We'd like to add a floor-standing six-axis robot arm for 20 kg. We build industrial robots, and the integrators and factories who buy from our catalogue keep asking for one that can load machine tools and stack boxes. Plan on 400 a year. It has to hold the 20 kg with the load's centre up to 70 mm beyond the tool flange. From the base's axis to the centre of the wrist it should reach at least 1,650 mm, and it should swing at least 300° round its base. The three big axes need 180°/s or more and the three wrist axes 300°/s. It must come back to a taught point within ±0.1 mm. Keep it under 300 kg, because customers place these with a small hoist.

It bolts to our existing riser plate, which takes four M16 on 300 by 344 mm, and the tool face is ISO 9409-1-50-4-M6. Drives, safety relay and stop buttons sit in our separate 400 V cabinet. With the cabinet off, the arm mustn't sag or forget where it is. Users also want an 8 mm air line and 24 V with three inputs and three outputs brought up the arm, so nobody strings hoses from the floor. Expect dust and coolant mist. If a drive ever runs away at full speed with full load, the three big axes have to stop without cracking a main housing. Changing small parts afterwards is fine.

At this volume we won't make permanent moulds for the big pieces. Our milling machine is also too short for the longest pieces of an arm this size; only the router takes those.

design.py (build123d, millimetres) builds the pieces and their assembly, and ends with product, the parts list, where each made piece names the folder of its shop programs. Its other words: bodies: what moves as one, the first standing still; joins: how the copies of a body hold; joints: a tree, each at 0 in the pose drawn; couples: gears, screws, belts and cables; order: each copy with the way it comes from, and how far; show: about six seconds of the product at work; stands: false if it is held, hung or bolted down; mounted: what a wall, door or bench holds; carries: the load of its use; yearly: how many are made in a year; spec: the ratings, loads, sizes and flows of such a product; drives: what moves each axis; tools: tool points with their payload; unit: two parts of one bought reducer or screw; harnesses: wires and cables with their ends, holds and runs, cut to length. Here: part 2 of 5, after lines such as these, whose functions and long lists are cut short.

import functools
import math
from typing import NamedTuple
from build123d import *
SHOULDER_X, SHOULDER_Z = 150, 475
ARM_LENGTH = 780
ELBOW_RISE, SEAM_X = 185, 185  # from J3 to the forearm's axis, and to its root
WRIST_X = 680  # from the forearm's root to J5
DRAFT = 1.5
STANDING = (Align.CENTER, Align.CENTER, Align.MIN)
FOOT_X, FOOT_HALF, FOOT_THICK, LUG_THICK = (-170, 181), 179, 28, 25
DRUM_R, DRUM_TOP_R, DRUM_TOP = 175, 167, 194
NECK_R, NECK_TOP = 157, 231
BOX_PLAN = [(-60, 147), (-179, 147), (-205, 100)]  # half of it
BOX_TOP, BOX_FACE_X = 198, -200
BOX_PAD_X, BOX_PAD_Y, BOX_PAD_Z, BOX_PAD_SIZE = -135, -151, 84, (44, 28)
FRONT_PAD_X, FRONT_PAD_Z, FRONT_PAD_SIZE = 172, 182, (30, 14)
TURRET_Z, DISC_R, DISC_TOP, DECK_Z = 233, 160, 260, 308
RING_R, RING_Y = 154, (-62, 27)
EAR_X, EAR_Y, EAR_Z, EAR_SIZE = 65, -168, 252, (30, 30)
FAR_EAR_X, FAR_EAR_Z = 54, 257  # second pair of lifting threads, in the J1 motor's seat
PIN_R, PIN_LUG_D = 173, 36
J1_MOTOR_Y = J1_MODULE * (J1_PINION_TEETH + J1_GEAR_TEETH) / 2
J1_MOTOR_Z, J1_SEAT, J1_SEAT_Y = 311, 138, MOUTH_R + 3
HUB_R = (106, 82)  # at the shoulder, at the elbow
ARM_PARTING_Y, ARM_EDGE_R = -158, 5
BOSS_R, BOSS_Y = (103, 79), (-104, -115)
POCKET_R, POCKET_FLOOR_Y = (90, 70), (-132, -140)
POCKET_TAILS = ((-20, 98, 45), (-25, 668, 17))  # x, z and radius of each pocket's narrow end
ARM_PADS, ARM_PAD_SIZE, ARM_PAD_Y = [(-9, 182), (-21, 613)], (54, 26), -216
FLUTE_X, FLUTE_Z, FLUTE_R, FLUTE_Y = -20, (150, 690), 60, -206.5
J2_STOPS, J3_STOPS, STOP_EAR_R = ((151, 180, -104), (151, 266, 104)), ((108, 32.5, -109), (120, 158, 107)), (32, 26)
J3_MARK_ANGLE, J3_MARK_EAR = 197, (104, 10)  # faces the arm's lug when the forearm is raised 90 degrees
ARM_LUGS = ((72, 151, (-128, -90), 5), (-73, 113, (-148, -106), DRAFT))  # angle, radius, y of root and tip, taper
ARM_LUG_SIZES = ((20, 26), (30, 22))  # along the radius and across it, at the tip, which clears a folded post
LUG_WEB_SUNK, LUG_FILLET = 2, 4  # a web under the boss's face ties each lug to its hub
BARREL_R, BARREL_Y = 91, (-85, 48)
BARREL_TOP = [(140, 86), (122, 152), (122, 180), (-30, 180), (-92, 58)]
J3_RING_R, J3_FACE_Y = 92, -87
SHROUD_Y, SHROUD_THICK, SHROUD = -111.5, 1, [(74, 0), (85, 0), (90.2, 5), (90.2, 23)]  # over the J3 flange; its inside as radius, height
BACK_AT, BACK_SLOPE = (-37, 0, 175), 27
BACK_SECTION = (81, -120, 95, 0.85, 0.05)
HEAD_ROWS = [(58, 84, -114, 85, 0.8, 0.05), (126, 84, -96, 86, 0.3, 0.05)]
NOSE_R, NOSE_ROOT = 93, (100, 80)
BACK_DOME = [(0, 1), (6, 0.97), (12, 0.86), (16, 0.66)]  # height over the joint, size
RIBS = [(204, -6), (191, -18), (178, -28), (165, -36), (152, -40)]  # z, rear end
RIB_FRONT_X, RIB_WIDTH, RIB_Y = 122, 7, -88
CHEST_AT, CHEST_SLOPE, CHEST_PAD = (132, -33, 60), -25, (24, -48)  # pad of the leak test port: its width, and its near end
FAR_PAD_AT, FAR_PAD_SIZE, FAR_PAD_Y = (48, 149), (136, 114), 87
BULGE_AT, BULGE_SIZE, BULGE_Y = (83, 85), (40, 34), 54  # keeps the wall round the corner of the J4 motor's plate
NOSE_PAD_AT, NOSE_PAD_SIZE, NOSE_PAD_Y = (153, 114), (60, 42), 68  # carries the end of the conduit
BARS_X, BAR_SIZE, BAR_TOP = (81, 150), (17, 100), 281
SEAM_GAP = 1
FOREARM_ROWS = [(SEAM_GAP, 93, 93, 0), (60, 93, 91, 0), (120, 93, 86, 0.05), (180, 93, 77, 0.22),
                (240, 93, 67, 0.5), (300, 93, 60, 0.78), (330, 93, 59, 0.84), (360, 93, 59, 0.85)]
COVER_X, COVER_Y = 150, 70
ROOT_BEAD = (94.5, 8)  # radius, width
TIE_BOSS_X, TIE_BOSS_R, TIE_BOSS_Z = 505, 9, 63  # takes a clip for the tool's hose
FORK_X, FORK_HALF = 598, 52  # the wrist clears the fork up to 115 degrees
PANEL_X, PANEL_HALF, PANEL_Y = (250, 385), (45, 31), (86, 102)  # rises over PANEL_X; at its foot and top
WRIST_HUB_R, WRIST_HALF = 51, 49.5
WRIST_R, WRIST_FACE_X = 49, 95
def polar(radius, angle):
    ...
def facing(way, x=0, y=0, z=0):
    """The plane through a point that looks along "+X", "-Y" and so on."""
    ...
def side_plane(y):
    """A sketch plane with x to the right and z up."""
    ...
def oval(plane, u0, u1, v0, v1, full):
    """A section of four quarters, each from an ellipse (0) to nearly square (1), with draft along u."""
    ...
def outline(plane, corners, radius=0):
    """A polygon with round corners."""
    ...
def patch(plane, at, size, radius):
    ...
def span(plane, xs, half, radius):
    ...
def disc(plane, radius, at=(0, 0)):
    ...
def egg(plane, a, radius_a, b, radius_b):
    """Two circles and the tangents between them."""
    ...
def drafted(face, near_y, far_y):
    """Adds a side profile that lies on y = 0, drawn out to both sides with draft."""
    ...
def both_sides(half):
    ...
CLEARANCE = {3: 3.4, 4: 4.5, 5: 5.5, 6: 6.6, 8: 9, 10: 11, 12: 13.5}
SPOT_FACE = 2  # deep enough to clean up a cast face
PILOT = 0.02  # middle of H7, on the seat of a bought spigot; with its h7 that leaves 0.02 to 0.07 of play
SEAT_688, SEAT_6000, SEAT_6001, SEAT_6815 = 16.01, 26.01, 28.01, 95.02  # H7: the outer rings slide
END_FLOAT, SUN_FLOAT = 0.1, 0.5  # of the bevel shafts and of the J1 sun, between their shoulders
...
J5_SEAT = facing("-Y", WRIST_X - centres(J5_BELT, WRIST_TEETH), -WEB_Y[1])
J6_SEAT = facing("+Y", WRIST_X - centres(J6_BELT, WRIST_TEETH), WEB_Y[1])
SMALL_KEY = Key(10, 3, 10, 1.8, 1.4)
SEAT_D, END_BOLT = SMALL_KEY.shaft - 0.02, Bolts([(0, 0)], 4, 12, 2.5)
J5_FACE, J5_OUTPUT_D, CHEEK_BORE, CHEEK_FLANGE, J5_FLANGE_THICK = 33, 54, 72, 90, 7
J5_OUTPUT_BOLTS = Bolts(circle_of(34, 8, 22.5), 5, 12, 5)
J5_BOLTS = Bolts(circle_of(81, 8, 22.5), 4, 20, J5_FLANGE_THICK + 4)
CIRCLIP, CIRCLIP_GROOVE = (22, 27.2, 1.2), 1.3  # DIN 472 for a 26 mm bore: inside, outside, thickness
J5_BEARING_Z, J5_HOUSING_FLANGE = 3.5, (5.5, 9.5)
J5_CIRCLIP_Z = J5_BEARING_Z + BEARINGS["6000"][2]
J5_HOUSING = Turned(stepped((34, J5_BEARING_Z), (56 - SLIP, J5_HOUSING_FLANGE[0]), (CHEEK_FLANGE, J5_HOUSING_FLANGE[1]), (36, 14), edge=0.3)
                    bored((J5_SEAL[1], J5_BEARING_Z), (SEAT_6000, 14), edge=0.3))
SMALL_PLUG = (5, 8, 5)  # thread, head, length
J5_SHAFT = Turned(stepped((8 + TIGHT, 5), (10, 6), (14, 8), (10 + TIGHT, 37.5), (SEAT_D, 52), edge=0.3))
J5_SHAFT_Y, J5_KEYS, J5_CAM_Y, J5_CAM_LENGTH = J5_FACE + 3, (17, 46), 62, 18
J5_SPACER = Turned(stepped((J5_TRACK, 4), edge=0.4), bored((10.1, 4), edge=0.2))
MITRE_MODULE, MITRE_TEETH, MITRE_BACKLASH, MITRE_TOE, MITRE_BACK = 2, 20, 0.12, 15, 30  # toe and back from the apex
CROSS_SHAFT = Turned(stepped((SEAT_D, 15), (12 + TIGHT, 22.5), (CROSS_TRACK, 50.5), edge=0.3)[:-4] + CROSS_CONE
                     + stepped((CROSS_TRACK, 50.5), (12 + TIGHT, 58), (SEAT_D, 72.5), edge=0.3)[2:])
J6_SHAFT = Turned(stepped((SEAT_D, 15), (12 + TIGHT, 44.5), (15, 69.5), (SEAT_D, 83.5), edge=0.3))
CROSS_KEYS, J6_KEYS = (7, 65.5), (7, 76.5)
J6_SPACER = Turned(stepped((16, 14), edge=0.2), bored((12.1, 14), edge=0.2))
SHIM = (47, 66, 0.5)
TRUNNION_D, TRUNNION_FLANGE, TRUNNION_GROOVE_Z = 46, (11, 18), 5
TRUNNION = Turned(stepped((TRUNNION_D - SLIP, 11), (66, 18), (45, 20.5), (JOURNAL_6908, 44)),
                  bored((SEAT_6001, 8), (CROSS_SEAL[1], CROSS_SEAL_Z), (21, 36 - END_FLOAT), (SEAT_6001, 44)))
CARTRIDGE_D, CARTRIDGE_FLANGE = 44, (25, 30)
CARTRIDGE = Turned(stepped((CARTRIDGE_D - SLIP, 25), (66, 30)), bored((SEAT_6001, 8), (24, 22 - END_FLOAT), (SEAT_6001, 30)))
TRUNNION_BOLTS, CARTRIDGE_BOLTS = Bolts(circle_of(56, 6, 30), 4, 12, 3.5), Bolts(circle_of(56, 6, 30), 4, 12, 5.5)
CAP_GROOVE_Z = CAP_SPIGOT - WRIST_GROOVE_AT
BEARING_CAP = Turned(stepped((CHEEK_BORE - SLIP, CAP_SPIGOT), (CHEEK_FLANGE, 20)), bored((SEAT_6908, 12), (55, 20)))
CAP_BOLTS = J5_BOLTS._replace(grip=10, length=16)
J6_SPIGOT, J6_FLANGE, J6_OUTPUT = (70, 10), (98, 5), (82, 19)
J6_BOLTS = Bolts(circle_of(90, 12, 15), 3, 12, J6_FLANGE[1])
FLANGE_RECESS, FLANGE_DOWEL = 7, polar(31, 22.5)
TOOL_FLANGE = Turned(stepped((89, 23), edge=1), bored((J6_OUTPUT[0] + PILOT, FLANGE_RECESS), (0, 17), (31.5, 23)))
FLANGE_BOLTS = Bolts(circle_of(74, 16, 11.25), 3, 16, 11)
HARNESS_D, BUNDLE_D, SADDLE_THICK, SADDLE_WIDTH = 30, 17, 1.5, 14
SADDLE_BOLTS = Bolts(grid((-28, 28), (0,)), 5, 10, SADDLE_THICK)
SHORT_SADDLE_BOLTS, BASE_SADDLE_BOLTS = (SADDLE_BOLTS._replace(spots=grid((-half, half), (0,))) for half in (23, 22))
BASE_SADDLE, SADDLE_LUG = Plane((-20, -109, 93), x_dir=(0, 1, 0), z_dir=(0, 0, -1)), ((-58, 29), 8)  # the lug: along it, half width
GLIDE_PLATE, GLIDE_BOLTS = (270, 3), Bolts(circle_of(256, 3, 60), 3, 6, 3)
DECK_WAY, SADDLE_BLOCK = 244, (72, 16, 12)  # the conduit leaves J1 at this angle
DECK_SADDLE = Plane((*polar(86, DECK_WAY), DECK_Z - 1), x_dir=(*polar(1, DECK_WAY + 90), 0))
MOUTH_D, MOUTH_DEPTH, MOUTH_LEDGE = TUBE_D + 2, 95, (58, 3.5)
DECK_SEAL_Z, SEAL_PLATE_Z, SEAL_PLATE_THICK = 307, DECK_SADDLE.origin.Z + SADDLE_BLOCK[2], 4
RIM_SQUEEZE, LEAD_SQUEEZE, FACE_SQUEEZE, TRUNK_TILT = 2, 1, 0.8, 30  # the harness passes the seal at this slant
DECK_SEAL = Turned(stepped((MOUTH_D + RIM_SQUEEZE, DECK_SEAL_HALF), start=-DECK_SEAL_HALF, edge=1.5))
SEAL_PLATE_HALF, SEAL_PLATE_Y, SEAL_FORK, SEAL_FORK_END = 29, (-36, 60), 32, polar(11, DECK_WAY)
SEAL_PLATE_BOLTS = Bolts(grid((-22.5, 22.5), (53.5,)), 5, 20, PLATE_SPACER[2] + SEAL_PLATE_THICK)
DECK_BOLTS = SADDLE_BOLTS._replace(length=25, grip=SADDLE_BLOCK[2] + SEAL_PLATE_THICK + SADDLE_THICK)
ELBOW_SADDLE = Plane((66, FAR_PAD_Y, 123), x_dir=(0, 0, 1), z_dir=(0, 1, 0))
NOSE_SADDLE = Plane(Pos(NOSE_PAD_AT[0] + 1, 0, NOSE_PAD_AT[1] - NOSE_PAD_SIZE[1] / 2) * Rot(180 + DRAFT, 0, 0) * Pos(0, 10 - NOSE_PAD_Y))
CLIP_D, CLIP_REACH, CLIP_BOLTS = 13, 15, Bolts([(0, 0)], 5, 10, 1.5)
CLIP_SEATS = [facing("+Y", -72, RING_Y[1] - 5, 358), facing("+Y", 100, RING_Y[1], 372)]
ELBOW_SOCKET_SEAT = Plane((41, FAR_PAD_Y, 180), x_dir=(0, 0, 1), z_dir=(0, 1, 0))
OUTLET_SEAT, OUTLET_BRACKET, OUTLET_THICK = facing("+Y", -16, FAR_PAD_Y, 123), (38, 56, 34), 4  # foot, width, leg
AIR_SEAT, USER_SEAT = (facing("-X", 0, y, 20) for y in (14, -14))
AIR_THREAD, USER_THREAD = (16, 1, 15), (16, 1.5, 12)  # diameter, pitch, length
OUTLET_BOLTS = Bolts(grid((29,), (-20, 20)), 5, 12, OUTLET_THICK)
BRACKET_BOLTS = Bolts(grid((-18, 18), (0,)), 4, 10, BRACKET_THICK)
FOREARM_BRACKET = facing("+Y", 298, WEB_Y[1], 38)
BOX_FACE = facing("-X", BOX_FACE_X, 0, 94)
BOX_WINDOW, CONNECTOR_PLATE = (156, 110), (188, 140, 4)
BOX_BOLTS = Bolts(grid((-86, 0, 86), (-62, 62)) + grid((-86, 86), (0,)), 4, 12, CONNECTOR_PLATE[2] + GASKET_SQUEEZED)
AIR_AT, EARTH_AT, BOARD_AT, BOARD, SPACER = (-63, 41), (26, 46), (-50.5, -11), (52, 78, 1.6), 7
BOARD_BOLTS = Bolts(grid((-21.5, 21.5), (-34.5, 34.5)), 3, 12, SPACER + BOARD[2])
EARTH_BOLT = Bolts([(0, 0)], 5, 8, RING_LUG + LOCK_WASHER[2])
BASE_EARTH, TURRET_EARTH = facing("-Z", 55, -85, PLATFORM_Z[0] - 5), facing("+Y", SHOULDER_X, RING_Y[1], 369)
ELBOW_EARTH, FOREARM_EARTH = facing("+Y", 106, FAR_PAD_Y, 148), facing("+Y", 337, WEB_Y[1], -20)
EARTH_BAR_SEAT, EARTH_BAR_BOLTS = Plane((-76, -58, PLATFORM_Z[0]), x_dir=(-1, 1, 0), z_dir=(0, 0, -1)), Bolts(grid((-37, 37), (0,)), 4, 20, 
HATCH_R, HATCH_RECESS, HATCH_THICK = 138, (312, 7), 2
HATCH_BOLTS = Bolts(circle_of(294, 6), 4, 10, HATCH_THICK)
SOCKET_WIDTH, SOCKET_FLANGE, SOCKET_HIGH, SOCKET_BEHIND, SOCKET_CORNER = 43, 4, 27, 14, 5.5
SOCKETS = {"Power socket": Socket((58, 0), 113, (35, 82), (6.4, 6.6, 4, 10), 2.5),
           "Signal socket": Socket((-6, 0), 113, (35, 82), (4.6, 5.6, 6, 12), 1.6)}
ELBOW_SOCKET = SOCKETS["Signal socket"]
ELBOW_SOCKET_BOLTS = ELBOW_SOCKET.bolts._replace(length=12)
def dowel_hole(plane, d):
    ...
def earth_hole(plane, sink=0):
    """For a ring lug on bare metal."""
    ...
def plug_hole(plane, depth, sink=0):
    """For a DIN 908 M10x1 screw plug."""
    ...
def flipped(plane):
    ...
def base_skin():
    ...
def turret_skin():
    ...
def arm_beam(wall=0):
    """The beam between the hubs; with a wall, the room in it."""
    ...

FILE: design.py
@functools.cache
def arm_skin():
    with BuildPart() as skin:
        add(arm_beam())
        for z, radius, y, (deep, wide), (angle, reach, (root_y, tip_y), taper) in zip((0, ARM_LENGTH), BOSS_R, BOSS_Y, ARM_LUG_SIZES, ARM_LUGS):
            root, flare = facing("+Y", 0, root_y, z).rotated((0, -angle, 0)), round((tip_y - root_y) * math.tan(math.radians(taper)))
            foot = (radius - deep, reach + deep / 2 + flare)
            with BuildPart():
                extrude(span(root, foot, wide / 2 + flare, 3 + flare), tip_y - root_y, taper=taper)
                web, tip, back = y - LUG_WEB_SUNK - root_y, tip_y - root_y + 2 * LUG_FILLET, reach - deep / 2
                over_web = [(0, web), (back - flare, web), (back, tip), (0, tip)]
                extrude(outline(Plane(root.location * Rot(90, 0, 0)), over_web, LUG_FILLET), wide, both=True, mode=Mode.SUBTRACT)
            fillet(skin.edges(Select.NEW), LUG_FILLET)
            extrude(-disc(side_plane(ARM_PARTING_Y + 5), radius + 1, (0, z)), y - ARM_PARTING_Y - 5, taper=DRAFT)
        with BuildSketch(facing("+X", FLUTE_X, FLUTE_Y - FLUTE_R, sum(FLUTE_Z) / 2)):
            Ellipse(FLUTE_R, (FLUTE_Z[1] - FLUTE_Z[0]) * 1.2)
            split(bisect_by=Plane.YZ)
        revolve(axis=Axis((FLUTE_X, FLUTE_Y - FLUTE_R, 0), (0, 0, 1)), mode=Mode.SUBTRACT)
        for at in ARM_PADS:
            extrude(patch(side_plane(ARM_PAD_Y + 14), at, [size + 2 for size in ARM_PAD_SIZE], 5), 14, taper=4)
    return skin.part


BACK = Plane(BACK_AT, x_dir=(0, -1, 0), z_dir=(-math.cos(math.radians(BACK_SLOPE)), 0, math.sin(math.radians(BACK_SLOPE))))


def head_section(plane, half, below, above, full_below, full_above, wall=0, size=1):
    return oval(plane, wall - half * size, half * size - wall, below * size + wall, above * size - wall,
                (full_above, full_above, full_below, full_below))


@functools.cache
def elbow_head(wall=0):
    inward = Plane(BACK.origin, x_dir=(0, 1, 0), z_dir=-BACK.z_dir)
    with BuildPart() as head:
        loft([head_section(inward, *BACK_SECTION, wall),
              *(head_section(facing("+X", x, 0, ELBOW_RISE), *row, wall) for x, *row in HEAD_ROWS)])
    return head.part


@functools.cache
def elbow_skin():
    parting = side_plane(0)
    with BuildPart() as skin:
        with BuildSketch(parting, mode=Mode.PRIVATE) as barrel:
            with BuildLine():
                belly = CenterArc((0, 0), BARREL_R, 181, 154)
                Polyline(belly @ 1, *BARREL_TOP, belly @ 0)
            make_face()
            fillet(barrel.vertices().filter_by_position(Axis.Y, 10, ELBOW_RISE), 14)
        drafted(barrel.sketch.face(), *BARREL_Y)
        fillet(skin.edges().group_by(Axis.Y)[0] + skin.edges().group_by(Axis.Y)[-1], 9)
        extrude(disc(parting, J3_RING_R + 2), -J3_FACE_Y, taper=DRAFT)
        add(elbow_head())
        with BuildSketch(Plane.XY.offset(ELBOW_RISE)):
            Polygon((NOSE_ROOT[0], 0), (SEAM_X - SEAM_GAP, 0), (SEAM_X - SEAM_GAP, NOSE_R), (130, NOSE_R - 3), NOSE_ROOT, align=None)
        revolve(axis=Axis((0, 0, ELBOW_RISE), (1, 0, 0)))
        for z, x in RIBS:
            root = egg(side_plane(RIB_Y + 14), (x, z), RIB_WIDTH / 2 + 1.5, (RIB_FRONT_X, z), RIB_WIDTH / 2 + 1.5)
            extrude(root, 14, taper=8)
        extrude(-patch(side_plane(FAR_PAD_Y - 42), FAR_PAD_AT, FAR_PAD_SIZE, 16), 42, taper=DRAFT)
        extrude(-patch(parting, BULGE_AT, BULGE_SIZE, 8), BULGE_Y, taper=DRAFT)
        extrude(-patch(parting, NOSE_PAD_AT, NOSE_PAD_SIZE, 2.5), NOSE_PAD_Y, taper=DRAFT)
        for x in BARS_X:
            drafted(patch(parting, (x, BAR_TOP - 20), (BAR_SIZE[0] + 2, 42), 3), -BAR_SIZE[1] / 2, BAR_SIZE[1] / 2)
        for reach, angle, _ in J3_STOPS:
            drafted(egg(parting, polar(reach - 40, angle), STOP_EAR_R[1] + 2, polar(reach, angle), STOP_EAR_R[1]), J3_FACE_Y, 10)
        reach, radius = J3_MARK_EAR
        drafted(egg(parting, polar(reach - 25, J3_MARK_ANGLE), radius + 6, polar(reach, J3_MARK_ANGLE), radius), J3_FACE_Y, 10)
        chest = Plane(parting.location * Pos(CHEST_AT[0], CHEST_AT[2]) * Rot(0, 0, CHEST_SLOPE))
        drafted(span(chest, (-10, 1), CHEST_PAD[0] / 2, 2.5), CHEST_PAD[1], 3)  # runs on to the parting
    return skin.part


def forearm_section(x, half_y, half_z, full, wall=0):
    return oval(facing("+X", x), wall - half_y, half_y - wall, wall - half_z, half_z - wall, [full] * 4)


@functools.cache
def forearm_skin(wall=0):
    """Forearm and side covers as one; with a wall, the room in them."""
    last = FOREARM_ROWS[-1]
    with BuildPart() as skin:
        loft([forearm_section(*row, wall) for row in FOREARM_ROWS])
        extrude(forearm_section(*last, wall), WRIST_X - last[0], dir=(1, 0, 0))
        upper_half = forearm_section(WRIST_X, *last[1:], wall).split(Plane.XY)
        revolve(upper_half, Axis((WRIST_X, 0, 0), (0, 1, 0)), 180)
    return skin.part


def cover_panel(wall=0):
    """The raised field of a side cover, which fades out toward the rear."""
    with BuildPart() as panel:
        loft([egg(side_plane(y - wall), (PANEL_X[0], 0), half - wall / 2, (WRIST_X - 2, 0), half - wall / 2)
              for y, half in zip(PANEL_Y, PANEL_HALF)])
        ramp = [(PANEL_X[0] - 60, PANEL_Y[0] - wall + 1), (PANEL_X[1] + 40, PANEL_Y[1] - wall + 3), (PANEL_X[0] - 60, PANEL_Y[1] + 3)]
        extrude(outline(Plane.XY, ramp), 60, both=True, mode=Mode.SUBTRACT)
    return panel.part


@functools.cache
def cover_skin():
    with BuildPart() as skin:
        add(forearm_skin())
        split(bisect_by=facing("+Y", y=COVER_Y))
        with BuildPart(mode=Mode.SUBTRACT):
            extrude(outline(Plane.XY, [(0, 0), (COVER_X + 0.5, 0), (COVER_X + 0.5, COVER_Y), (COVER_X + 1.5, 110), (0, 110)]), 100, both=True)
        add(cover_panel())
    return skin.part


@functools.cache
def back_dome(wall=0):
    with BuildPart() as dome:
        top = BACK_DOME[-1][0]
        loft([head_section(Plane.XY.offset(z * (top - min(wall, 5)) / top), *BACK_SECTION, wall, size) for z, size in BACK_DOME])
    return dome.part


@functools.cache
def wrist_skin():
    with BuildPart() as skin:
        drafted(disc(side_plane(0), WRIST_HUB_R), -WRIST_HALF, WRIST_HALF)
        extrude(disc(facing("+X"), WRIST_R), WRIST_FACE_X)
    return skin.part


# ================================================================ castings
FLOOR_BOLTS, FLOOR_PINS = grid((-150, 150), (-172, 172)), [(182, 148), (-116, 191)]  # M16 anchors, 16 mm dowels
DRAIN_ANGLE = -68
DRAIN = Plane((*polar(169, DRAIN_ANGLE), 168), x_dir=(*polar(1, DRAIN_ANGLE + 90), 0), z_dir=(*polar(1, DRAIN_ANGLE), 0.08))
BASE_BORES = {
    "carrier seat": Bore(facing("+Z", z=PLATFORM_Z[1]), [(J1_GEAR.carrier_d + PILOT, CARRIER_SEAT), (TUBE_D, 23)]),
    "screw face": Bore(facing("-Z", z=PLATFORM_Z[0]), [(160, BASE_UNDER.origin.Z - PLATFORM_Z[0])], plain=True),
    "tube mouth": Bore(BASE_UNDER, [(TUBE_D, 8)], sealed=(0,)),
    "hatch recess": Bore(BOTTOM, [HATCH_RECESS]),
    "stop post seat": Bore(facing("+Z", -PIN_R, 0, POST_Z), [STOP_POST.shank]),
}
BASE_HOLES = {
    "floor bolts": Holes(BOTTOM, FLOOR_BOLTS, 18, LUG_THICK),
    "floor pins": Holes(BOTTOM, both_sides(FLOOR_PINS), 16, LUG_THICK, "ream"),
    "grease riser": Holes(facing("+Z", z=J1_Z), [polar(42, DRAIN_ANGLE)], 6, 9, through=False),
    "carrier": J1_GEAR.carrier_bolts.clear(BASE_UNDER),
    "tube": TUBE_BOLTS.tapped(BASE_UNDER),
    "earth bar": EARTH_BAR_BOLTS.tapped(EARTH_BAR_SEAT),
    "earth": earth_hole(BASE_EARTH, SPOT_FACE),
    "hatch": HATCH_BOLTS.tapped(BOTTOM.offset(-HATCH_RECESS[1])),
    "connector plate": BOX_BOLTS.tapped(BOX_FACE),
    "earthing pad": Holes(facing("-Y", BOX_PAD_X, BOX_PAD_Y, BOX_PAD_Z), grid((-12, 12), (0,)), 6, 9, "tap", False),
    "front pad": Holes(facing("+X", FRONT_PAD_X, 0, FRONT_PAD_Z), grid((-8, 8), (0,)), 4, 7, "tap", False),
    "drain plug": Holes(DRAIN, [(0, 0)], 16, 18, "tap", False, (25, 3), 1.5),
    "drain": Holes(DRAIN.offset(-21), [(0, 0)], 8, 107, through=False, point=118),
    # lets water out of the well round the J1 reducer, on the far side
    "weep hole": Holes(facing("+Y", 0, DRUM_TOP_R + 2, PLATFORM_Z[1] + 3), [(0, 0)], 8, 40, through=False, point=118),
}
FLOOR_SEATS = BASE_HOLES["floor bolts"]._replace(plane=facing("+Z", z=LUG_THICK), sink=(34, 1.5))  # for ISO 7089 washers
BASE_SADDLE_HOLES = BASE_SADDLE_BOLTS.tapped(BASE_SADDLE)
BASE_MARK = Notch(facing("+Z", z=NECK_TOP), 135, (NECK_R - 10, NECK_R))


@functools.cache
def base_room():
    """The hollow under the platform and in the rear box."""
    with BuildPart() as room:
        with BuildSketch(Plane.XZ) as drum:
            Polygon((0, -1), (HATCH_R, -1), (HATCH_R, 22), (DRUM_R - BASE_WALL, 22),
                    (DRUM_R - BASE_WALL - 6, PLATFORM_Z[0]), (0, PLATFORM_Z[0]), align=None)
            for corner, radius in (((DRUM_R, PLATFORM_Z[0]), 6), ((DRUM_R, 22), 20), ((HATCH_R, 22), 5)):
                fillet(drum.vertices().sort_by_distance(corner)[0], radius)
        revolve(axis=Axis.Z)
        rear = BOX_FACE_X + BASE_WALL + 3
        plan = both_sides([(max(x + BASE_WALL + 2, rear), y - BASE_WALL - 2) for x, y in BOX_PLAN])
        extrude(outline(Plane.XY.offset(24), plan, 10), PLATFORM_Z[0] - 24)
        for side in (1, -1):
            corner = [(-88, 134 * side), (-166, 134 * side), (rear, 87 * side), (rear, POST_BOSS_HALF * side),
                      (-147, POST_BOSS_HALF * side), (-134, 82 * side)]
            extrude(outline(Plane.XY.offset(PLATFORM_Z[0]), corner, 6), BOX_TOP - BASE_WALL - PLATFORM_Z[0])
        extrude(patch(BOX_FACE.offset(6), (0, 0), BOX_WINDOW, 8), -26)
        half, underside = POST_BOSS_FOOT
        extrude(span(Plane.XY.offset(underside), (BOX_FACE_X - 20, -145), half, 10), PLATFORM_Z[0] - underside + 1, mode=Mode.SUBTRACT)
        extrude(disc(BASE_EARTH, EARTH_BOSS), -6, mode=Mode.SUBTRACT)
        extrude(span(BASE_SADDLE, *SADDLE_LUG, 5), BASE_SADDLE.origin.Z - PLATFORM_Z[0] - 1, mode=Mode.SUBTRACT)
    return room.part


@functools.cache
def base_casting():
    with BuildPart() as casting:
        add(base_skin())
        with BuildPart(mode=Mode.SUBTRACT) as well:
            extrude(disc(Plane.XY.offset(PLATFORM_Z[1]), WELL_R), NECK_TOP - PLATFORM_Z[1], taper=-5)
            fillet(well.edges().group_by(Axis.Z)[0], 5)
    return casting.part


def make_base():
    with BuildPart() as base:
        add(base_casting())
        add(base_room(), mode=Mode.SUBTRACT)
        split(bisect_by=BOX_FACE, keep=Keep.BOTTOM)
        extrude(patch(BASE_BORES["stop post seat"].plane, (0, 0), POST_POCKET, POST_POCKET_R), BOX_TOP - POST_Z + 1, mode=Mode.SUBTRACT)
        bore(*BASE_BORES.values())
        drill(*BASE_HOLES.values(), FLOOR_SEATS, BASE_SADDLE_HOLES)
        notch(BASE_MARK)
    return base.part


TURRET_UNDER = facing("-Z", z=TURRET_Z)
RING_FRONT, RING_BACK = facing("-Y", SHOULDER_X, RING_Y[0], SHOULDER_Z), facing("+Y", SHOULDER_X, RING_Y[1], SHOULDER_Z)
J1_MOTOR_FACE = facing("+Z", 0, J1_MOTOR_Y, J1_MOTOR_Z)
J1_SEAL = (TUBE_D, 88, 8)
SADDLE_SEAT, SADDLE_SEAT_AT, SEAT_MILL_D = (116, 100), (0, -40), 63  # faced from the deck's rim inward
RING_ROOM = [(0, 0), (204, 0), (204, -28), (264, -38), (264, -55), (244, -64), (100, -64), (100, -92), (0, -92)]
CHIN_ROOM_AT, CHIN_ROOM = (89, -17, 264), (56, 58, 62)
TURRET_BORES = {
    "J1 seats": Bore(TURRET_UNDER, [(J1_GEAR.spigot_d + PILOT, 46), (SEAT_6815, 56 + SUN_FLOAT), (J1_SEAL[1], 65),
                                    (MOUTH_D, DECK_SEAL_Z - MOUTH_LEDGE[1] - TURRET_Z), (MOUTH_LEDGE[0], MOUTH_DEPTH)], sealed=(0,)),
    "J1 motor seat": Bore(J1_MOTOR_FACE, [(MOTOR_130.spigot[0] + PILOT, 7), (72, 64)], sealed=(0,)),
    "J2 reducer seat": Bore(RING_FRONT, [(J2_GEAR.spigot_d + PILOT, 22)], sealed=(0,)),
    "J2 motor seat": Bore(RING_BACK, [(MOTOR_130.spigot[0] + PILOT, 26)], sealed=(0,)),
}
J2_POST_SEATS = [Bore(Plane(RING_FRONT.location * Pos(*spot)), [J2_POST.shank]) for spot in J2_POSTS]

TURRET_HOLES = {
    "J1 case": J1_GEAR.case_bolts.tapped(TURRET_UNDER),
    "stop pin": Holes(TURRET_UNDER, [(PIN_R, 0)], *PIN_SHANK, "ream", False),
    "J1 motor": MOTOR_130.bolts.tapped(J1_MOTOR_FACE),
    "J1 filler": plug_hole(facing("+Z", -72, 56, J1_MOTOR_Z), 33, 3),
    "saddle": DECK_BOLTS.tapped(DECK_SADDLE),
    **{f"clip {k}": CLIP_BOLTS.tapped(seat) for k, seat in enumerate(CLIP_SEATS, 1)},
    "earth": earth_hole(TURRET_EARTH),
    "J2 case": J2_GEAR.case_bolts.tapped(RING_FRONT),
    "ears": Holes(facing("-Y", 0, EAR_Y, EAR_Z), grid((-EAR_X, EAR_X), (0,)), 10, 18, "tap", False),
    "far ears": Holes(facing("+Y", 0, J1_MOTOR_Y + J1_SEAT / 2, FAR_EAR_Z), grid((-FAR_EAR_X, FAR_EAR_X), (0,)), 10, 18, "tap", False),
    "J2 motor": MOTOR_130.bolts.tapped(RING_BACK),
    "J2 filler": plug_hole(facing("+Y", SHOULDER_X, RING_Y[1], SHOULDER_Z + 100), 26),
}
SEAL_PLATE_HOLES = SEAL_PLATE_BOLTS.tapped(facing("+Z", z=J1_MOTOR_Z))
TURRET_MARKS = {"J1": Notch(TURRET_UNDER, -BASE_MARK.angle, (BASE_MARK.radii[0], DISC_R)),
                "J2": Notch(RING_FRONT, ARM_LUGS[0][0], (RING_R - 12, RING_R))}


def spare_post_seats():
    """Keeps a core out of the metal round the J2 stop posts."""
    for seat in J2_POST_SEATS:
        extrude(disc(seat.plane, STOP_EAR_R[0] - 2), RING_Y[0] - RING_Y[1], mode=Mode.SUBTRACT)


def chin_room():
    """Cored out between the two reducers."""
    with BuildPart() as room:
        extrude(patch(Plane.XY.offset(CHIN_ROOM_AT[2]), CHIN_ROOM_AT[:2], CHIN_ROOM[:2], 20), CHIN_ROOM[2])
        fillet(room.edges().group_by(Axis.Z)[0] + room.edges().group_by(Axis.Z)[-1], 6)
        spare_post_seats()
    return room.part


def ring_room():
    """The grease room of J2."""
    with BuildPart() as room:
        add(RING_FRONT * spun(RING_ROOM))
        spare_post_seats()
    return room.part


def make_turret():
    with BuildPart() as turret:
        add(turret_skin())
        add(chin_room(), mode=Mode.SUBTRACT)
        add(ring_room(), mode=Mode.SUBTRACT)
        extrude(disc(Plane.XY.offset(DECK_SEAL_Z), MOUTH_D / 2), TURRET_Z + MOUTH_DEPTH - DECK_SEAL_Z, mode=Mode.SUBTRACT)
        extrude(patch(DECK_SADDLE, SADDLE_SEAT_AT, SADDLE_SEAT, SEAT_MILL_D / 2), 5, mode=Mode.SUBTRACT)
        bore(*TURRET_BORES.values(), *J2_POST_SEATS)
        drill(*TURRET_HOLES.values(), SEAL_PLATE_HOLES)
        notch(*TURRET_MARKS.values())
    return turret.part


ARM_BORES = {f"{name} carrier seat": Bore(seat.offset(CARRIER_SEAT), [(gear.carrier_d + PILOT, CARRIER_SEAT)])
             for name, seat, gear in zip(("J2", "J3"), HUB_SEATS, (J2_GEAR, J3_GEAR))}
HUB_FLOORS = [flipped(seat).offset(seat.origin.Y - y) for seat, y in zip(HUB_SEATS, POCKET_FLOOR_Y)]
ARM_HOLES = {
    "J2 carrier": J2_GEAR.carrier_bolts.clear(HUB_FLOORS[0], SPOT_FACE),
    "J3 carrier": J3_GEAR.carrier_bolts.clear(HUB_FLOORS[1], SPOT_FACE),
    "J2 jacking": Holes(HUB_FLOORS[0].offset(STARS[0][3]), circle_of(152, 3, 69.5), 8, 39, "tap", sink=(15, STARS[0][3] + SPOT_FACE)),
    "J2 drain": plug_hole(HUB_FLOORS[0].offset(STARS[0][3]), 40, SPOT_FACE),
    "J3 drain": plug_hole(HUB_FLOORS[1].offset(STARS[1][3]), 31, SPOT_FACE),
    "lower pad": PAD_BOLTS.clear(facing("-Y", ARM_PADS[0][0], ARM_PAD_Y, ARM_PADS[0][1]), 8),
    "upper pad": PAD_BOLTS.clear(facing("-Y", ARM_PADS[1][0], ARM_PAD_Y, ARM_PADS[1][1]), 8),
    "earth": earth_hole(ARM_EARTH, SPOT_FACE),
}
ARM_MARKS = {joint: Notch(facing("+Y", 0, tip_y, z), -angle, (reach - deep / 2 + 2, reach + deep / 2))
             for joint, z, (deep, _), (angle, reach, (_, tip_y), _) in zip(("J2", "J3"), (0, ARM_LENGTH), ARM_LUG_SIZES, ARM_LUGS)}


def arm_gussets():
    with BuildPart() as gussets:
        for z, radius, floor, top, count, star in zip((0, ARM_LENGTH), POCKET_R, POCKET_FLOOR_Y, GUSSET_HIGH, GUSSET_COUNT, STARS):
            boss_r, _, _, high, angles = star
            for angle in angles[:count]:
                upright = Plane(facing("-Y", 0, floor, z).location * Rot(0, 0, angle) * Rot(90, 0, 0))
                extrude(outline(upright, [(boss_r + 2, high - 1), (radius + 2, high - 1), (radius + 2, top)]), GUSSET_THICK / 2, both=True)
    return gussets.part


@functools.cache
def arm_room():
    """The cable way and the two pockets that open it, with the ribbed bosses on their floors."""
    with BuildPart() as room:
        add(arm_beam(ARM_WALL))
        with Locations((0, ARM_PARTING_Y, ARM_ROOM_Z[0])):
            Box(300, 200, ARM_ROOM_Z[1] - ARM_ROOM_Z[0], align=STANDING, mode=Mode.INTERSECT)
        extrude(disc(side_plane(POCKET_FLOOR_Y[0]), POCKET_R[0] + 2), -12, mode=Mode.SUBTRACT)  # a full floor under all the screws
        for at in ARM_PADS:
            extrude(patch(side_plane(CLAMP_SEAT_Y), at, ARM_PAD_SIZE, 5), 15, mode=Mode.SUBTRACT)
        for z, radius, floor, tail, star in zip((0, ARM_LENGTH), POCKET_R, POCKET_FLOOR_Y, POCKET_TAILS, STARS):
            boss_r, lobe_at, lobe_r, high, angles = star
            with BuildPart() as pocket:
                extrude(disc(side_plane(floor), radius - 1, (0, z)), 60)
                fillet(pocket.edges().group_by(Axis.Y)[-1], 3)
                extrude(egg(side_plane(POCKET_TAIL_Y), (0, z), radius, tail[:2], tail[2]), 70)
                with BuildSketch(facing("-Y", 0, floor, z)):
                    Circle(boss_r)
                    for angle in angles:
                        with PolarLocations(lobe_at, 1, angle):
                            Circle(lobe_r)
                        with PolarLocations(radius / 2, 1, angle):
                            Rectangle(radius + 2, lobe_r * 0.8)
                extrude(amount=high, mode=Mode.SUBTRACT)
        for z, y, (angle, reach, (_, tip_y), _) in zip((0, ARM_LENGTH), LUG_BACKING_Y, ARM_LUGS):
            x, up = polar(reach, angle)
            extrude(egg(side_plane(y), (x, z + up), LUG_BACKING_R, (x + 30, z + up), LUG_BACKING_R), y - tip_y, mode=Mode.SUBTRACT)
        extrude(disc(ARM_EARTH, EARTH_BOSS), -22, mode=Mode.SUBTRACT)
        add(arm_gussets(), mode=Mode.SUBTRACT)
    return room.part


def make_upper_arm():
    with BuildPart() as arm:
        add(arm_skin())
        add(arm_room(), mode=Mode.SUBTRACT)
        split(bisect_by=Plane.XY.offset(1 - HUB_R[0]))  # where the gate is ground off
        bore(*ARM_BORES.values())
        drill(*ARM_HOLES.values())
        notch(*ARM_MARKS.values())
    return arm.part


J3_FACE, J3_MOTOR_FACE = side_plane(J3_FACE_Y), facing("+Y", y=BARREL_Y[1])
NOSE_FACE = facing("+X", SEAM_X - SEAM_GAP, 0, ELBOW_RISE)
CHEST = Plane(CHEST_AT, x_dir=(0, 1, 0), z_dir=Vector(1, 0, 0).rotate(Axis.Y, -CHEST_SLOPE))
ELBOW_BORES = {
    "J3 reducer seat": Bore(J3_FACE, [(J3_GEAR.spigot_d + PILOT, 24)], sealed=(0,)),
    "J3 motor seat": Bore(J3_MOTOR_FACE, [(MOTOR_100.spigot[0] + PILOT, BARREL_Y[1] - CHAMBER_Y + 1)], sealed=(0,)),
    "J4 seats": Bore(NOSE_FACE, [(J4_SEAL[1], J4_SEAL[2] + 1), (150, NOSE_FACE.origin.X - NOSE_FLOOR_X),
                                 (J4_FIXED_D + PILOT, NOSE_FACE.origin.X - J4_X), (82, NOSE_FACE.origin.X - BULKHEAD_X + 1)]),
}
ELBOW_HOLES = {
    "J3 case": J3_GEAR.case_bolts.tapped(J3_FACE),
    "stop posts": J3_POST.seats(J3_FACE, J3_POSTS),
    "J3 motor": MOTOR_100.bolts.tapped(J3_MOTOR_FACE),
    "J3 filler": plug_hole(facing("+Y", 0, BARREL_Y[1], -58), 27),
    "saddle": SHORT_SADDLE_BOLTS.tapped(ELBOW_SADDLE),
    "nose saddle": SHORT_SADDLE_BOLTS.tapped(NOSE_SADDLE),
    "socket": ELBOW_SOCKET_BOLTS.tapped(ELBOW_SOCKET_SEAT),
    "earth": earth_hole(ELBOW_EARTH),
    "outlet bracket": OUTLET_BOLTS.tapped(OUTLET_SEAT),
    "J4 stop pin": J4_PIN.seats(facing("+X", NOSE_FLOOR_X, 0, ELBOW_RISE), [(0, J4_STOP_R)]),
    "J4 unit": J4_FIXED_BOLTS.clear(facing("-X", BULKHEAD_X, 0, ELBOW_RISE), 2),
    "motor plate": PLATE_BOLTS.tapped(J4_SEAT),
    "cover": BACK_BOLTS.tapped(BACK),
    "bars": Holes(facing("+Z", z=BAR_TOP + 1), grid(BARS_X, (-38, 38)), 6, 12, "tap", False, (11, 2)),
    "leak test port": plug_hole(CHEST.offset(1), 18, SPOT_FACE + 1),
}
ELBOW_MARKS = {"J3": Notch(J3_FACE, J3_MARK_ANGLE, (ARM_MARKS["J3"].radii[0], sum(J3_MARK_EAR))),
               "J4": Notch(NOSE_FACE, 0, (NOSE_R - 7.5, NOSE_R))}
FAR_PAD_THICK = 16


@functools.cache
def back_opening():
    return head_section(Plane.XY, *BACK_SECTION[:-1], 0.2, BACK_RIM)


@functools.cache
def elbow_room():
    """The bay of the J4 drive."""
    with BuildPart() as room:
        add(elbow_head(ELBOW_WALL))
        chest = [(50, -30), (75, -30), (BULKHEAD_X - 2, 76), (BULKHEAD_X - 2, 100), (108, 165), (-18, 165), (-66, 66)]
        extrude(outline(side_plane(BARREL_Y[1] - 10), chest, 8), BARREL_Y[1] - BARREL_Y[0] - 20)
        split(bisect_by=BACK.offset(-BACK_RIM_THICK), keep=Keep.BOTTOM)
        extrude(BACK.offset(1) * back_opening(), BACK_RIM_THICK + 3, dir=-BACK.z_dir)
        with BuildPart(mode=Mode.SUBTRACT):
            shell = [(0, -60), (2 * CHAMBER_R + 14, -60), (2 * CHAMBER_R + 14, 48), (2 * J3_RING_R, 60), (2 * J3_RING_R, 90), (0, 90)]
            add(side_plane(0) * spun(shell))
            for reach, angle, _ in J3_STOPS:
                extrude(disc(J3_FACE, STOP_EAR_R[1] - 0.5, polar(reach - 3, angle)), -J3_POST.shank[1] - 14)
        extrude(patch(J4_SEAT.offset(-3), (0, 0), [size + 8 for size in MOTOR_PLATE[:2]], 8), 70)
        extrude(patch(side_plane(FAR_PAD_Y), FAR_PAD_AT, [size - 6 for size in FAR_PAD_SIZE], 14), FAR_PAD_THICK, mode=Mode.SUBTRACT)
        boss_r, boss_x = J4_PIN_BOSS
        extrude(egg(facing("+X", boss_x, 0, ELBOW_RISE), (0, J4_STOP_R), boss_r, (0, NOSE_R), boss_r + 4), 30, mode=Mode.SUBTRACT)
        for a, b in LEDGES:
            extrude(egg(J4_SEAT, a, LEDGE_R, b, LEDGE_R), LEDGE_X - BULKHEAD_X - 2, mode=Mode.SUBTRACT)
    return room.part


def elbow_chamber():
    """The grease room of J3."""
    near, far, wide = J3_FACE_Y - 1, BARREL_Y[1] + 1, 2 * CHAMBER_R
    return facing("+Y") * spun([(0, near), (wide, near), (wide, CHAMBER_Y), (CHAMBER_MOUTH, CHAMBER_Y), (CHAMBER_MOUTH, far), (0, far)])


def make_elbow_housing():
    with BuildPart() as housing:
        add(elbow_skin())
        add(elbow_room(), mode=Mode.SUBTRACT)
        add(elbow_chamber(), mode=Mode.SUBTRACT)
        bore(*ELBOW_BORES.values())
        drill(*ELBOW_HOLES.values())
        extrude(patch(ELBOW_SOCKET_SEAT, (0, 0), ELBOW_SOCKET.cutout, SOCKET_CORNER), -FAR_PAD_THICK - 2, mode=Mode.SUBTRACT)
        notch(*ELBOW_MARKS.values())
    return housing.part


ELBOW_COVER_HOLES = BACK_BOLTS.clear(facing("+Z", z=15), 12, 15)


def make_elbow_cover():
    with BuildPart() as cover:
        add(back_dome())
        add(back_dome(BACK_RIM), mode=Mode.SUBTRACT)
        drill(ELBOW_COVER_HOLES)
    return cover.part


ROOT_FACE = facing("-X", SEAM_GAP)
CHEEKS = [facing("-Y", WRIST_X, -CHEEK_Y), facing("+Y", WRIST_X, CHEEK_Y)]
WEB, CHEEK = WEB_Y[1] - WEB_Y[0], CHEEK_Y - FORK_HALF
FOREARM_BORES = {
    "J4 seat": Bore(ROOT_FACE, [(J4_SPIGOT[0] + PILOT, 7)]),
    "J5 unit seat": Bore(CHEEKS[0], [(CHEEK_BORE + PILOT, CHEEK + 1)], sealed=(0,)),
    "bearing cap seat": Bore(CHEEKS[1], [(CHEEK_BORE, CHEEK + 1)], sealed=(0,)),
}
FOREARM_HOLES = {
    "J4 output": J4_OUTPUT_BOLTS.tapped(ROOT_FACE),
    "near cover": COVER_BOLTS.tapped(side_plane(-COVER_Y)),
    "far cover": COVER_BOLTS.tapped(facing("+Y", y=COVER_Y)),
    "J5 plate": PLATE_BOLTS.tapped(J5_SEAT, WEB),
    "J6 plate": PLATE_BOLTS.tapped(J6_SEAT, WEB),
    "bracket": BRACKET_BOLTS.tapped(FOREARM_BRACKET, WEB),
    "J5 unit": J5_BOLTS.tapped(CHEEKS[0], CHEEK),
    "bearing cap": CAP_BOLTS.tapped(CHEEKS[1], CHEEK),
    "earth": EARTH_BOLT.tapped(FOREARM_EARTH, WEB),
    "tie boss": Holes(facing("+Z", TIE_BOSS_X, 0, TIE_BOSS_Z), [(0, 0)], 5, 9, "tap", False),
}
FOREARM_MARKS = {"J4": Notch(ROOT_FACE, 0, (ELBOW_MARKS["J4"].radii[0], ROOT_BEAD[0])),
                 "J5": Notch(facing("+Y", WRIST_X, COVER_Y), 90, (52, FOREARM_ROWS[-1][2]), COVER_Y - FORK_HALF + 0.5)}


@functools.cache
def forearm_room():
    """The hollow between the webs, with its ribs, its windows and its mouth at the root."""
    with BuildPart() as room:
        add(forearm_skin(FOREARM_WALL))
        plan = [(SEAM_GAP + ROOT_THICK, 95), (COVER_X - 10, 95), (COVER_X - 7, 62), (COVER_X + 3, WEB_Y[0]), (FORK_X - 8, WEB_Y[0])]
        extrude(outline(Plane.XY.offset(-100), both_sides(plan), 4), 200, mode=Mode.INTERSECT)
        inside_ribs = forearm_skin(FEED_RIB_THICK)
        with BuildPart(mode=Mode.SUBTRACT):
            with Locations(*grid(FEED_RIBS_X, (0,))):
                Box(FEED_RIB_WIDTH, 2 * WEB_Y[1], 200)
            add(inside_ribs, mode=Mode.SUBTRACT)
        extrude(disc(facing("+X"), ROOT_MOUTH / 2), ROOT_THICK + 4)
        for xs in WINDOWS_X:
            extrude(span(side_plane(COVER_Y), xs, WINDOW_HALF, 6), 2 * COVER_Y)
    return room.part


@functools.cache
def forearm_casting():
    with BuildPart() as casting:
        add(forearm_skin())
        extrude(disc(ROOT_FACE, ROOT_BEAD[0]), -ROOT_BEAD[1])
        extrude(disc(Plane.XY.offset(TIE_BOSS_Z), TIE_BOSS_R, (TIE_BOSS_X, 0)), -8)
        for side in (1, -1):
            step = [(COVER_X, COVER_Y), (800, COVER_Y), (800, 100), (COVER_X - 0.6, 100)]
            extrude(outline(Plane.XY.offset(-100), [(x, side * y) for x, y in step]), 200, mode=Mode.SUBTRACT)
    return casting.part


def fork_slot():
    return extrude(span(Plane.XY, (FORK_X, 800), FORK_HALF, 12), 100, both=True, mode=Mode.PRIVATE)


def make_forearm():
    with BuildPart() as forearm:
        add(forearm_casting())
        add(forearm_room(), mode=Mode.SUBTRACT)
        add(fork_slot(), mode=Mode.SUBTRACT)
        for way, side in (("+Y", 1), ("-Y", -1)):
            extrude(span(facing(way, y=side * WEB_Y[1]), BAY_X, BAY_HALF, 9), COVER_Y - WEB_Y[1], mode=Mode.SUBTRACT)
            cheek = egg(facing(way, y=side * CHEEK_Y), (BAY_X[1] - BAY_HALF, 0), BAY_HALF, (WRIST_X, 0), BAY_HALF)
            extrude(cheek, COVER_Y - CHEEK_Y, mode=Mode.SUBTRACT)
        bore(*FOREARM_BORES.values())
        drill(*FOREARM_HOLES.values())
        notch(*FOREARM_MARKS.values())
    return forearm.part


SIDE_COVER_HOLES = COVER_BOLTS.clear(facing("+Y", y=COVER_Y + COVER_BOLTS.grip + 14), 14)


@functools.cache
def cover_room():
    with BuildPart() as room:
        for rows in (COVER_ROOM, BELT_WAY):
            loft([egg(side_plane(y), (x, 0), rear, (WRIST_X, 0), front) for y, x, rear, front in rows], ruled=True)
    return room.part


def make_side_cover():
    with BuildPart() as cover:
        add(cover_skin())
        add(cover_room(), mode=Mode.SUBTRACT)
        drill(SIDE_COVER_HOLES)
    return cover.part


WRIST_FRONT = facing("+X", WRIST_FACE_X)
TRUNNION_SEAT = facing("+Y", y=MITRE_BACK + TRUNNION_FLANGE[0] - SHIM[2])
CARTRIDGE_SEAT = facing("+X", MITRE_BACK + CARTRIDGE_FLANGE[0] - SHIM[2])
GEAR_ROOM_Y = J5_FACE - 10
WRIST_BORES = {
    "J5 output seat": Bore(side_plane(-WRIST_HALF), [(CHEEK_BORE + 3, WRIST_HALF - J5_FACE - 3), (J5_OUTPUT_D + PILOT, WRIST_HALF - J5_FACE)]),
    "trunnion seat": Bore(facing("+Y", y=WRIST_HALF),
                          [(SHIM[1] + 1, WRIST_HALF - TRUNNION_SEAT.origin.Y), (TRUNNION_D, WRIST_HALF + GEAR_ROOM_Y)], sealed=(1,)),
    "J6 seats": Bore(WRIST_FRONT, [(J6_SPIGOT[0] + PILOT, WRIST_FACE_X - CARTRIDGE_SEAT.origin.X), (CARTRIDGE_D, WRIST_FACE_X - 4)], sealed=(0,)),
}
WRIST_HOLES = {
    "J5 output": J5_OUTPUT_BOLTS.clear(facing("+Y", y=-GEAR_ROOM_Y), 5),
    "trunnion": TRUNNION_BOLTS.tapped(TRUNNION_SEAT),
    "cartridge": CARTRIDGE_BOLTS.tapped(CARTRIDGE_SEAT),
    "J6 unit": J6_BOLTS.tapped(WRIST_FRONT),
    "filler": plug_hole(facing("-X", -WRIST_HUB_R - 1), 31, 4),
    "J6 filler": plug_hole(facing("+Z", 70, 0, WRIST_R), 15, SPOT_FACE),
    "outlet": plug_hole(facing("-Z", z=-WRIST_HUB_R - 1), 31, 4),
    "J6 outlet": plug_hole(facing("-Z", 70, 0, -WRIST_R), 15, SPOT_FACE),
}
WRIST_MARKS = {"J5": Notch(facing("+Y", y=WRIST_HALF), 90, (WRIST_HUB_R - 8, WRIST_HUB_R), 6),
               "J6": Notch(WRIST_FRONT, 270, (WRIST_R - 6, WRIST_R), 6)}


def make_wrist_body():
    with BuildPart() as body:
        add(wrist_skin())
        bore(*WRIST_BORES.values())
        drill(*WRIST_HOLES.values())
        notch(*WRIST_MARKS.values())
    return body.part


# ================================================================ turned pieces
TUBE_HOLES = TUBE_BOLTS.clear(BOTTOM)
SLEEVE_HOLES = SLEEVE_BOLTS.clear(BOTTOM)
J4_PULLEY_HOLES = J4_PULLEY_BOLTS.clear(facing("+Z", z=J4_PILOT + J4_PULLEY_BOLTS.grip))
J5_HOUSING_HOLES = J5_BOLTS.clear(facing("+Z", z=J5_HOUSING_FLANGE[1]), thick=4)
J5_PORTS = Holes(J5_HOUSING_HOLES.plane, circle_of(47, 2, 90), SMALL_PLUG[0], J5_HOUSING_FLANGE[1] - J5_BEARING_Z, "tap")  # grease in and out
TRUNNION_HOLES = TRUNNION_BOLTS.clear(facing("+Z", z=TRUNNION_FLANGE[1]), 4, 7)
CARTRIDGE_HOLES = CARTRIDGE_BOLTS.clear(CARTRIDGE.top, thick=5)
CAP_HOLES = CAP_BOLTS.clear(BEARING_CAP.top)
FLANGE_HOLES = {
    "J6 output": FLANGE_BOLTS.clear(TOOL_FLANGE.top, 5),
    "tool screws": Holes(TOOL_FLANGE.top, circle_of(50, 8, without=(90,)), 6, 10, "tap", False),
    "tool pin": Holes(TOOL_FLANGE.top, [polar(25, 90)], 6, 8, "ream", False),
    "dowel": dowel_hole(facing("-Z", *FLANGE_DOWEL, FLANGE_RECESS), DOWEL_TIGHT),
}
FLANGE_MARK = Notch(TOOL_FLANGE.top, 270, (40, 44.5))
DOG_HOLES = {"screws": DOG_BOLTS.clear(facing("+Z", z=DOG_BOLTS.grip)), "dowel": dowel_hole(facing("-Z", y=-DOG_DOWEL_R), DOWEL_TIGHT)}
DOG_SEATS = [[(1.2 * x, 1.2 * y), (x, y)] for x, y in DOG_BOLTS.spots]  # for the screws' heads, open to the rim


def plain(shape, *holes):
    with BuildPart() as piece:
        turn(shape)
        drill(*holes)
    return piece.part


def make_cable_tube():
    with BuildPart() as tube:
        turn(CABLE_TUBE)
        ring_groove(TUBE_D, TUBE_GROOVE_Z)
        drill(TUBE_HOLES)
    return tube.part


def make_tube_liner():
    return plain(TUBE_LINER)

def groove_side(teeth, inset=0):
    """One side of an HTD 5M groove on the x axis: its root, both ends of its flank, and the end of its tip radius."""
    rim = pulley_d(teeth) / 2
    centre = Vector(rim - GROOVE_DEEP + GROOVE_R, 0)
    up, across = Vector(polar(1, GROOVE_FLARE)), Vector(polar(1, GROOVE_FLARE + 90))
    beside = centre + across * (GROOVE_R + GROOVE_TIP_R)
    tip = beside + up * (math.sqrt((rim - GROOVE_TIP_R) ** 2 - beside.dot(across) ** 2) - beside.dot(up))
    root_r, tip_r = GROOVE_R - inset, GROOVE_TIP_R + inset
    points = (centre - Vector(root_r, 0), centre + across * root_r, tip - across * tip_r, tip + Vector(tip_r, 0))
    return [(p.X, p.Y) for p in points]


def pulley(shape, teeth, width, key=None, holes=()):
    root, low, high, tip = groove_side(teeth)
    with BuildSketch() as groove:
        with BuildLine():
            RadiusArc(root, low, GROOVE_R)
            Line(low, high)
            RadiusArc(high, tip, -GROOVE_TIP_R)
            Polyline(tip, (tip[0] + 1, tip[1]), (tip[0] + 1, 0))
            mirror(about=Plane.XZ)
        make_face()
    with BuildPart() as piece:
        turn(shape)
        with BuildSketch(shape.top):
            with PolarLocations(0, teeth):
                add(groove.sketch)
        extrude(amount=-width, mode=Mode.SUBTRACT)
        if key:
            keyway(key, 0, shape.length)
        drill(*holes)
    return piece.part


def make_motor_pulley():
    return pulley(MOTOR_PULLEY, MOTOR_TEETH, TOOTH_WIDTH, MOTOR_60.key)


def make_wrist_pulley():
    return pulley(WRIST_PULLEY, WRIST_TEETH, TOOTH_WIDTH, SMALL_KEY)


def make_j5_pulley():
    return pulley(J5_PULLEY, WRIST_TEETH, TOOTH_WIDTH, SMALL_KEY)


def make_j4_pulley():
    return pulley(J4_PULLEY, J4_TEETH, J4_TOOTH_WIDTH, holes=[J4_PULLEY_HOLES])


def shaft(shape, keys, both_ends=True):
    with BuildPart() as piece:
        turn(shape)
        for z in keys:
            extrude(key_outline(SMALL_KEY, z), SMALL_KEY.width, mode=Mode.SUBTRACT)
        drill(*[END_BOLT.tapped(end) for end in (shape.top, BOTTOM)[:1 + both_ends]])
    return piece.part


def make_j5_shaft():
    return shaft(J5_SHAFT, J5_KEYS, both_ends=False)


def make_cross_shaft():
    return shaft(CROSS_SHAFT, CROSS_KEYS)


def make_j6_shaft():
    return shaft(J6_SHAFT, J6_KEYS)


def make_j5_input_housing():
    with BuildPart() as housing:
        turn(J5_HOUSING)
        extrude(disc(Plane.XY.offset(J5_CIRCLIP_Z), CIRCLIP[1] / 2), CIRCLIP_GROOVE, mode=Mode.SUBTRACT)
        drill(J5_HOUSING_HOLES, J5_PORTS)
    return housing.part


def make_j5_spacer():
    return plain(J5_SPACER)


def make_j6_spacer():
    return plain(J6_SPACER)


def make_trunnion():
    with BuildPart() as trunnion:
        turn(TRUNNION)
        ring_groove(TRUNNION_D, TRUNNION_GROOVE_Z)
        drill(TRUNNION_HOLES)
    return trunnion.part


def make_j6_cartridge():
    return plain(CARTRIDGE, CARTRIDGE_HOLES)


def make_bearing_cap():
    with BuildPart() as cap:
        turn(BEARING_CAP)
        ring_groove(CHEEK_BORE, CAP_GROOVE_Z)
        drill(CAP_HOLES)
    return cap.part


def make_tool_flange():
    with BuildPart() as flange:
        turn(TOOL_FLANGE)
        drill(*FLANGE_HOLES.values())
        notch(FLANGE_MARK)
    return flange.part


def make_cable_sleeve():
    return plain(SLEEVE, SLEEVE_HOLES)


def waist(d, start, end, taper=0):
    """Turns a piece down to d between two heights, with a blend beyond each."""
    low, high = start - WAIST_BLEND, end + WAIST_BLEND
    side = [((d - taper * (z - start) / (end - start)) / 2, z) for z in (high, low)]
    revolve(outline(Plane.XZ, side + [(1.5 * d, low), (1.5 * d, high)], WAIST_BLEND), Axis.Z, mode=Mode.SUBTRACT)


def post(sizes):
    with BuildPart() as piece:
        turn(sizes.shape)
        if sizes.waist:
            waist(*sizes.waist, sizes.flats_z, sizes.taper)
        with Locations((0, 0, sizes.flats_z)), GridLocations(sizes.flats + sizes.head[0], 0, 2, 1):
            Box(sizes.head[0], *sizes.head, align=STANDING, mode=Mode.SUBTRACT)
        drill(sizes.cross_hole)
    return piece.part


def make_stop_post():
    return post(STOP_POST)


def make_j2_stop_post():
    return post(J2_POST)


def make_j3_stop_post():
    return post(J3_POST)


def make_j4_stop_pin():
    return post(J4_PIN)


def make_stop_pin():
    with BuildPart() as pin:
        turn(STOP_PIN)
        waist(*PIN_NECK)
    return pin.part


def make_j4_dog():
    """Round the J4 axis, toward -y."""
    with BuildPart() as dog:
        for half_angle, height in (DOG_FOOT, DOG_NOSE):
            with BuildSketch(Plane.XZ.rotated((0, 0, 270 - half_angle))):
                with Locations((DOG_R[0], 0)):
                    Rectangle(DOG_R[1] - DOG_R[0], height, align=Align.MIN)
            revolve(axis=Axis.Z, revolution_arc=2 * half_angle)
        for outside, screw in DOG_SEATS:
            extrude(egg(DOG_HOLES["screws"].plane, outside, DOG_SEAT / 2, screw, DOG_SEAT / 2), DOG_FOOT[1], mode=Mode.SUBTRACT)
        drill(*DOG_HOLES.values())
    return dog.part


# ================================================================ pieces of sheet and rubber
MOTOR_PLATE_HOLES = MOTOR_60.bolts.tapped(facing("+Z", z=MOTOR_PLATE[2]), MOTOR_PLATE[2])
MOTOR_PLATE_BORE = Bore(facing("+Z", z=MOTOR_PLATE[2]), [(MOTOR_60.spigot[0] + PILOT, MOTOR_PLATE[2] + 0.5)])
CLAMP_BAR_HOLES = [bolts.tapped(facing("+Z", z=CLAMP_BAR[2]), CLAMP_BAR[2]) for bolts in (PAD_BOLTS, SADDLE_BOLTS)]
SADDLE_BLOCK_HOLES = DECK_BOLTS.clear(facing("+Z", z=SADDLE_BLOCK[2]), thick=SADDLE_BLOCK[2])
HATCH_HOLES = GLIDE_BOLTS.tapped(BOTTOM, HATCH_THICK)
OUTLET_HOLES = [Holes(seat, [(0, 0)], d, OUTLET_THICK, "tap", fine=pitch) for seat, (d, pitch, _) in ((AIR_SEAT, AIR_THREAD), (USER_SEAT, USER_THREAD))]
PLATE_OUT = facing("+Z", z=CONNECTOR_PLATE[2])
CONNECTOR_PLATE_HOLES = [
    Holes(PLATE_OUT, [(x + s.at[0], y + s.at[1]) for s in SOCKETS.values() for x, y in s.bolts.spots], 4, CONNECTOR_PLATE[2], "tap"),
    Holes(PLATE_OUT, [(x + BOARD_AT[0], y + BOARD_AT[1]) for x, y in BOARD_BOLTS.spots], 3, CONNECTOR_PLATE[2], "tap"),
    Holes(PLATE_OUT, [EARTH_AT], 5, CONNECTOR_PLATE[2], "tap"),
    Holes(PLATE_OUT, [AIR_AT], AIR_THREAD[0], CONNECTOR_PLATE[2], "tap", fine=AIR_THREAD[1]),
]


def punch(bolts):
    with Locations(*bolts.spots):
        Circle(CLEARANCE[bolts.size] / 2, mode=Mode.SUBTRACT)


def make_motor_plate():
    with BuildPart() as plate:
        with BuildSketch():
            RectangleRounded(*MOTOR_PLATE[:2], 6)
            for x, y in PLATE_BOLTS.spots:
                with Locations((x, y)):
                    SlotCenterToCenter(TENSION, CLEARANCE[PLATE_BOLTS.size], mode=Mode.SUBTRACT)
        extrude(amount=MOTOR_PLATE[2])
        bore(MOTOR_PLATE_BORE)
        drill(MOTOR_PLATE_HOLES)
    return plate.part


def make_clamp_bar():
    with BuildPart() as bar:
        extrude(patch(Plane.XY, (0, 0), CLAMP_BAR[:2], 3), CLAMP_BAR[2])
        drill(*CLAMP_BAR_HOLES)
    return bar.part


def make_saddle_block():
    with BuildPart() as block:
        extrude(patch(Plane.XY, (0, 0), SADDLE_BLOCK[:2], 3), SADDLE_BLOCK[2])
        drill(SADDLE_BLOCK_HOLES)
    return block.part


def make_deck_seal():
    """Half of the bung that closes the way through J1, parted along the harness, which is potted to a round there."""
    passage = Plane.XY.rotated((0, TRUNK_TILT, 0))
    with BuildPart() as seal:
        turn(DECK_SEAL)
        extrude(disc(passage, (HARNESS_D - LEAD_SQUEEZE) / 2), MOUTH_D / 2, both=True, mode=Mode.SUBTRACT)
        split(bisect_by=Plane((0, 0, 0), z_dir=passage.x_dir))
    return seal.part


def make_seal_plate():
    """A fork that slides round the harness; its tail lies under the deck's saddle."""
    half, (near, far), (long, wide, _) = SEAL_PLATE_HALF, SEAL_PLATE_Y, SADDLE_BLOCK
    under_saddle = lambda x, y: tuple(DECK_SADDLE.from_local_coords((x, y, 0)))[:2]
    tail = [under_saddle(x * long / 2, y * wide / 2) for x, y in ((-1, 1), (-1, -1), (1, -1))]
    with BuildPart() as plate:
        with BuildSketch() as flat:
            add(outline(Plane.XY, [(half, near), (half, far), (-half, far), (-half, near), *tail], 4))
            for end in ((0, far), SEAL_FORK_END):
                add(egg(Plane.XY, (0, 0), SEAL_FORK / 2, end, SEAL_FORK / 2), mode=Mode.SUBTRACT)
            fillet(flat.vertices().filter_by_position(Axis.X, -SEAL_FORK * 0.6, SEAL_FORK * 0.6).group_by(Axis.Y)[-1], 3)
            punch(SEAL_PLATE_BOLTS)
            punch(DECK_BOLTS._replace(spots=[under_saddle(*spot) for spot in DECK_BOLTS.spots]))
        extrude(amount=SEAL_PLATE_THICK)
    return plate.part


def make_glide_plate():
    """Lines the hatch under the harness's loop."""
    with BuildPart() as plate:
        with BuildSketch():
            Circle(GLIDE_PLATE[0] / 2)
            punch(GLIDE_BOLTS)
        extrude(amount=GLIDE_PLATE[1])
    return plate.part


def make_outlet_bracket():
    (foot, width, leg), t = OUTLET_BRACKET, OUTLET_THICK
    with BuildPart() as bracket:
        with BuildSketch(Plane.XZ) as section:
            Polygon((0, 0), (foot, 0), (foot, t), (t, t), (t, leg), (0, leg), align=None)
            fillet(section.vertices().sort_by_distance((0, 0))[0], 2 * t)
            fillet(section.vertices().sort_by_distance((t, t))[0], t)
        extrude(amount=width / 2, both=True)
        drill(OUTLET_BOLTS.clear(facing("+Z", z=t)), *OUTLET_HOLES)
    return bracket.part


def make_j3_shroud():
    """Spun cap over the screws of the J3 reducer, bedded on its flange with silicone."""
    with BuildPart() as shroud:
        add(spun([(0, 0), *((2 * r, z) for r, z in SHROUD[1:]), (0, SHROUD[-1][1])]))
        offset(amount=SHROUD_THICK, openings=shroud.faces().sort_by(Axis.Z)[-1])
        Hole(SHROUD[0][0])
    return shroud.part
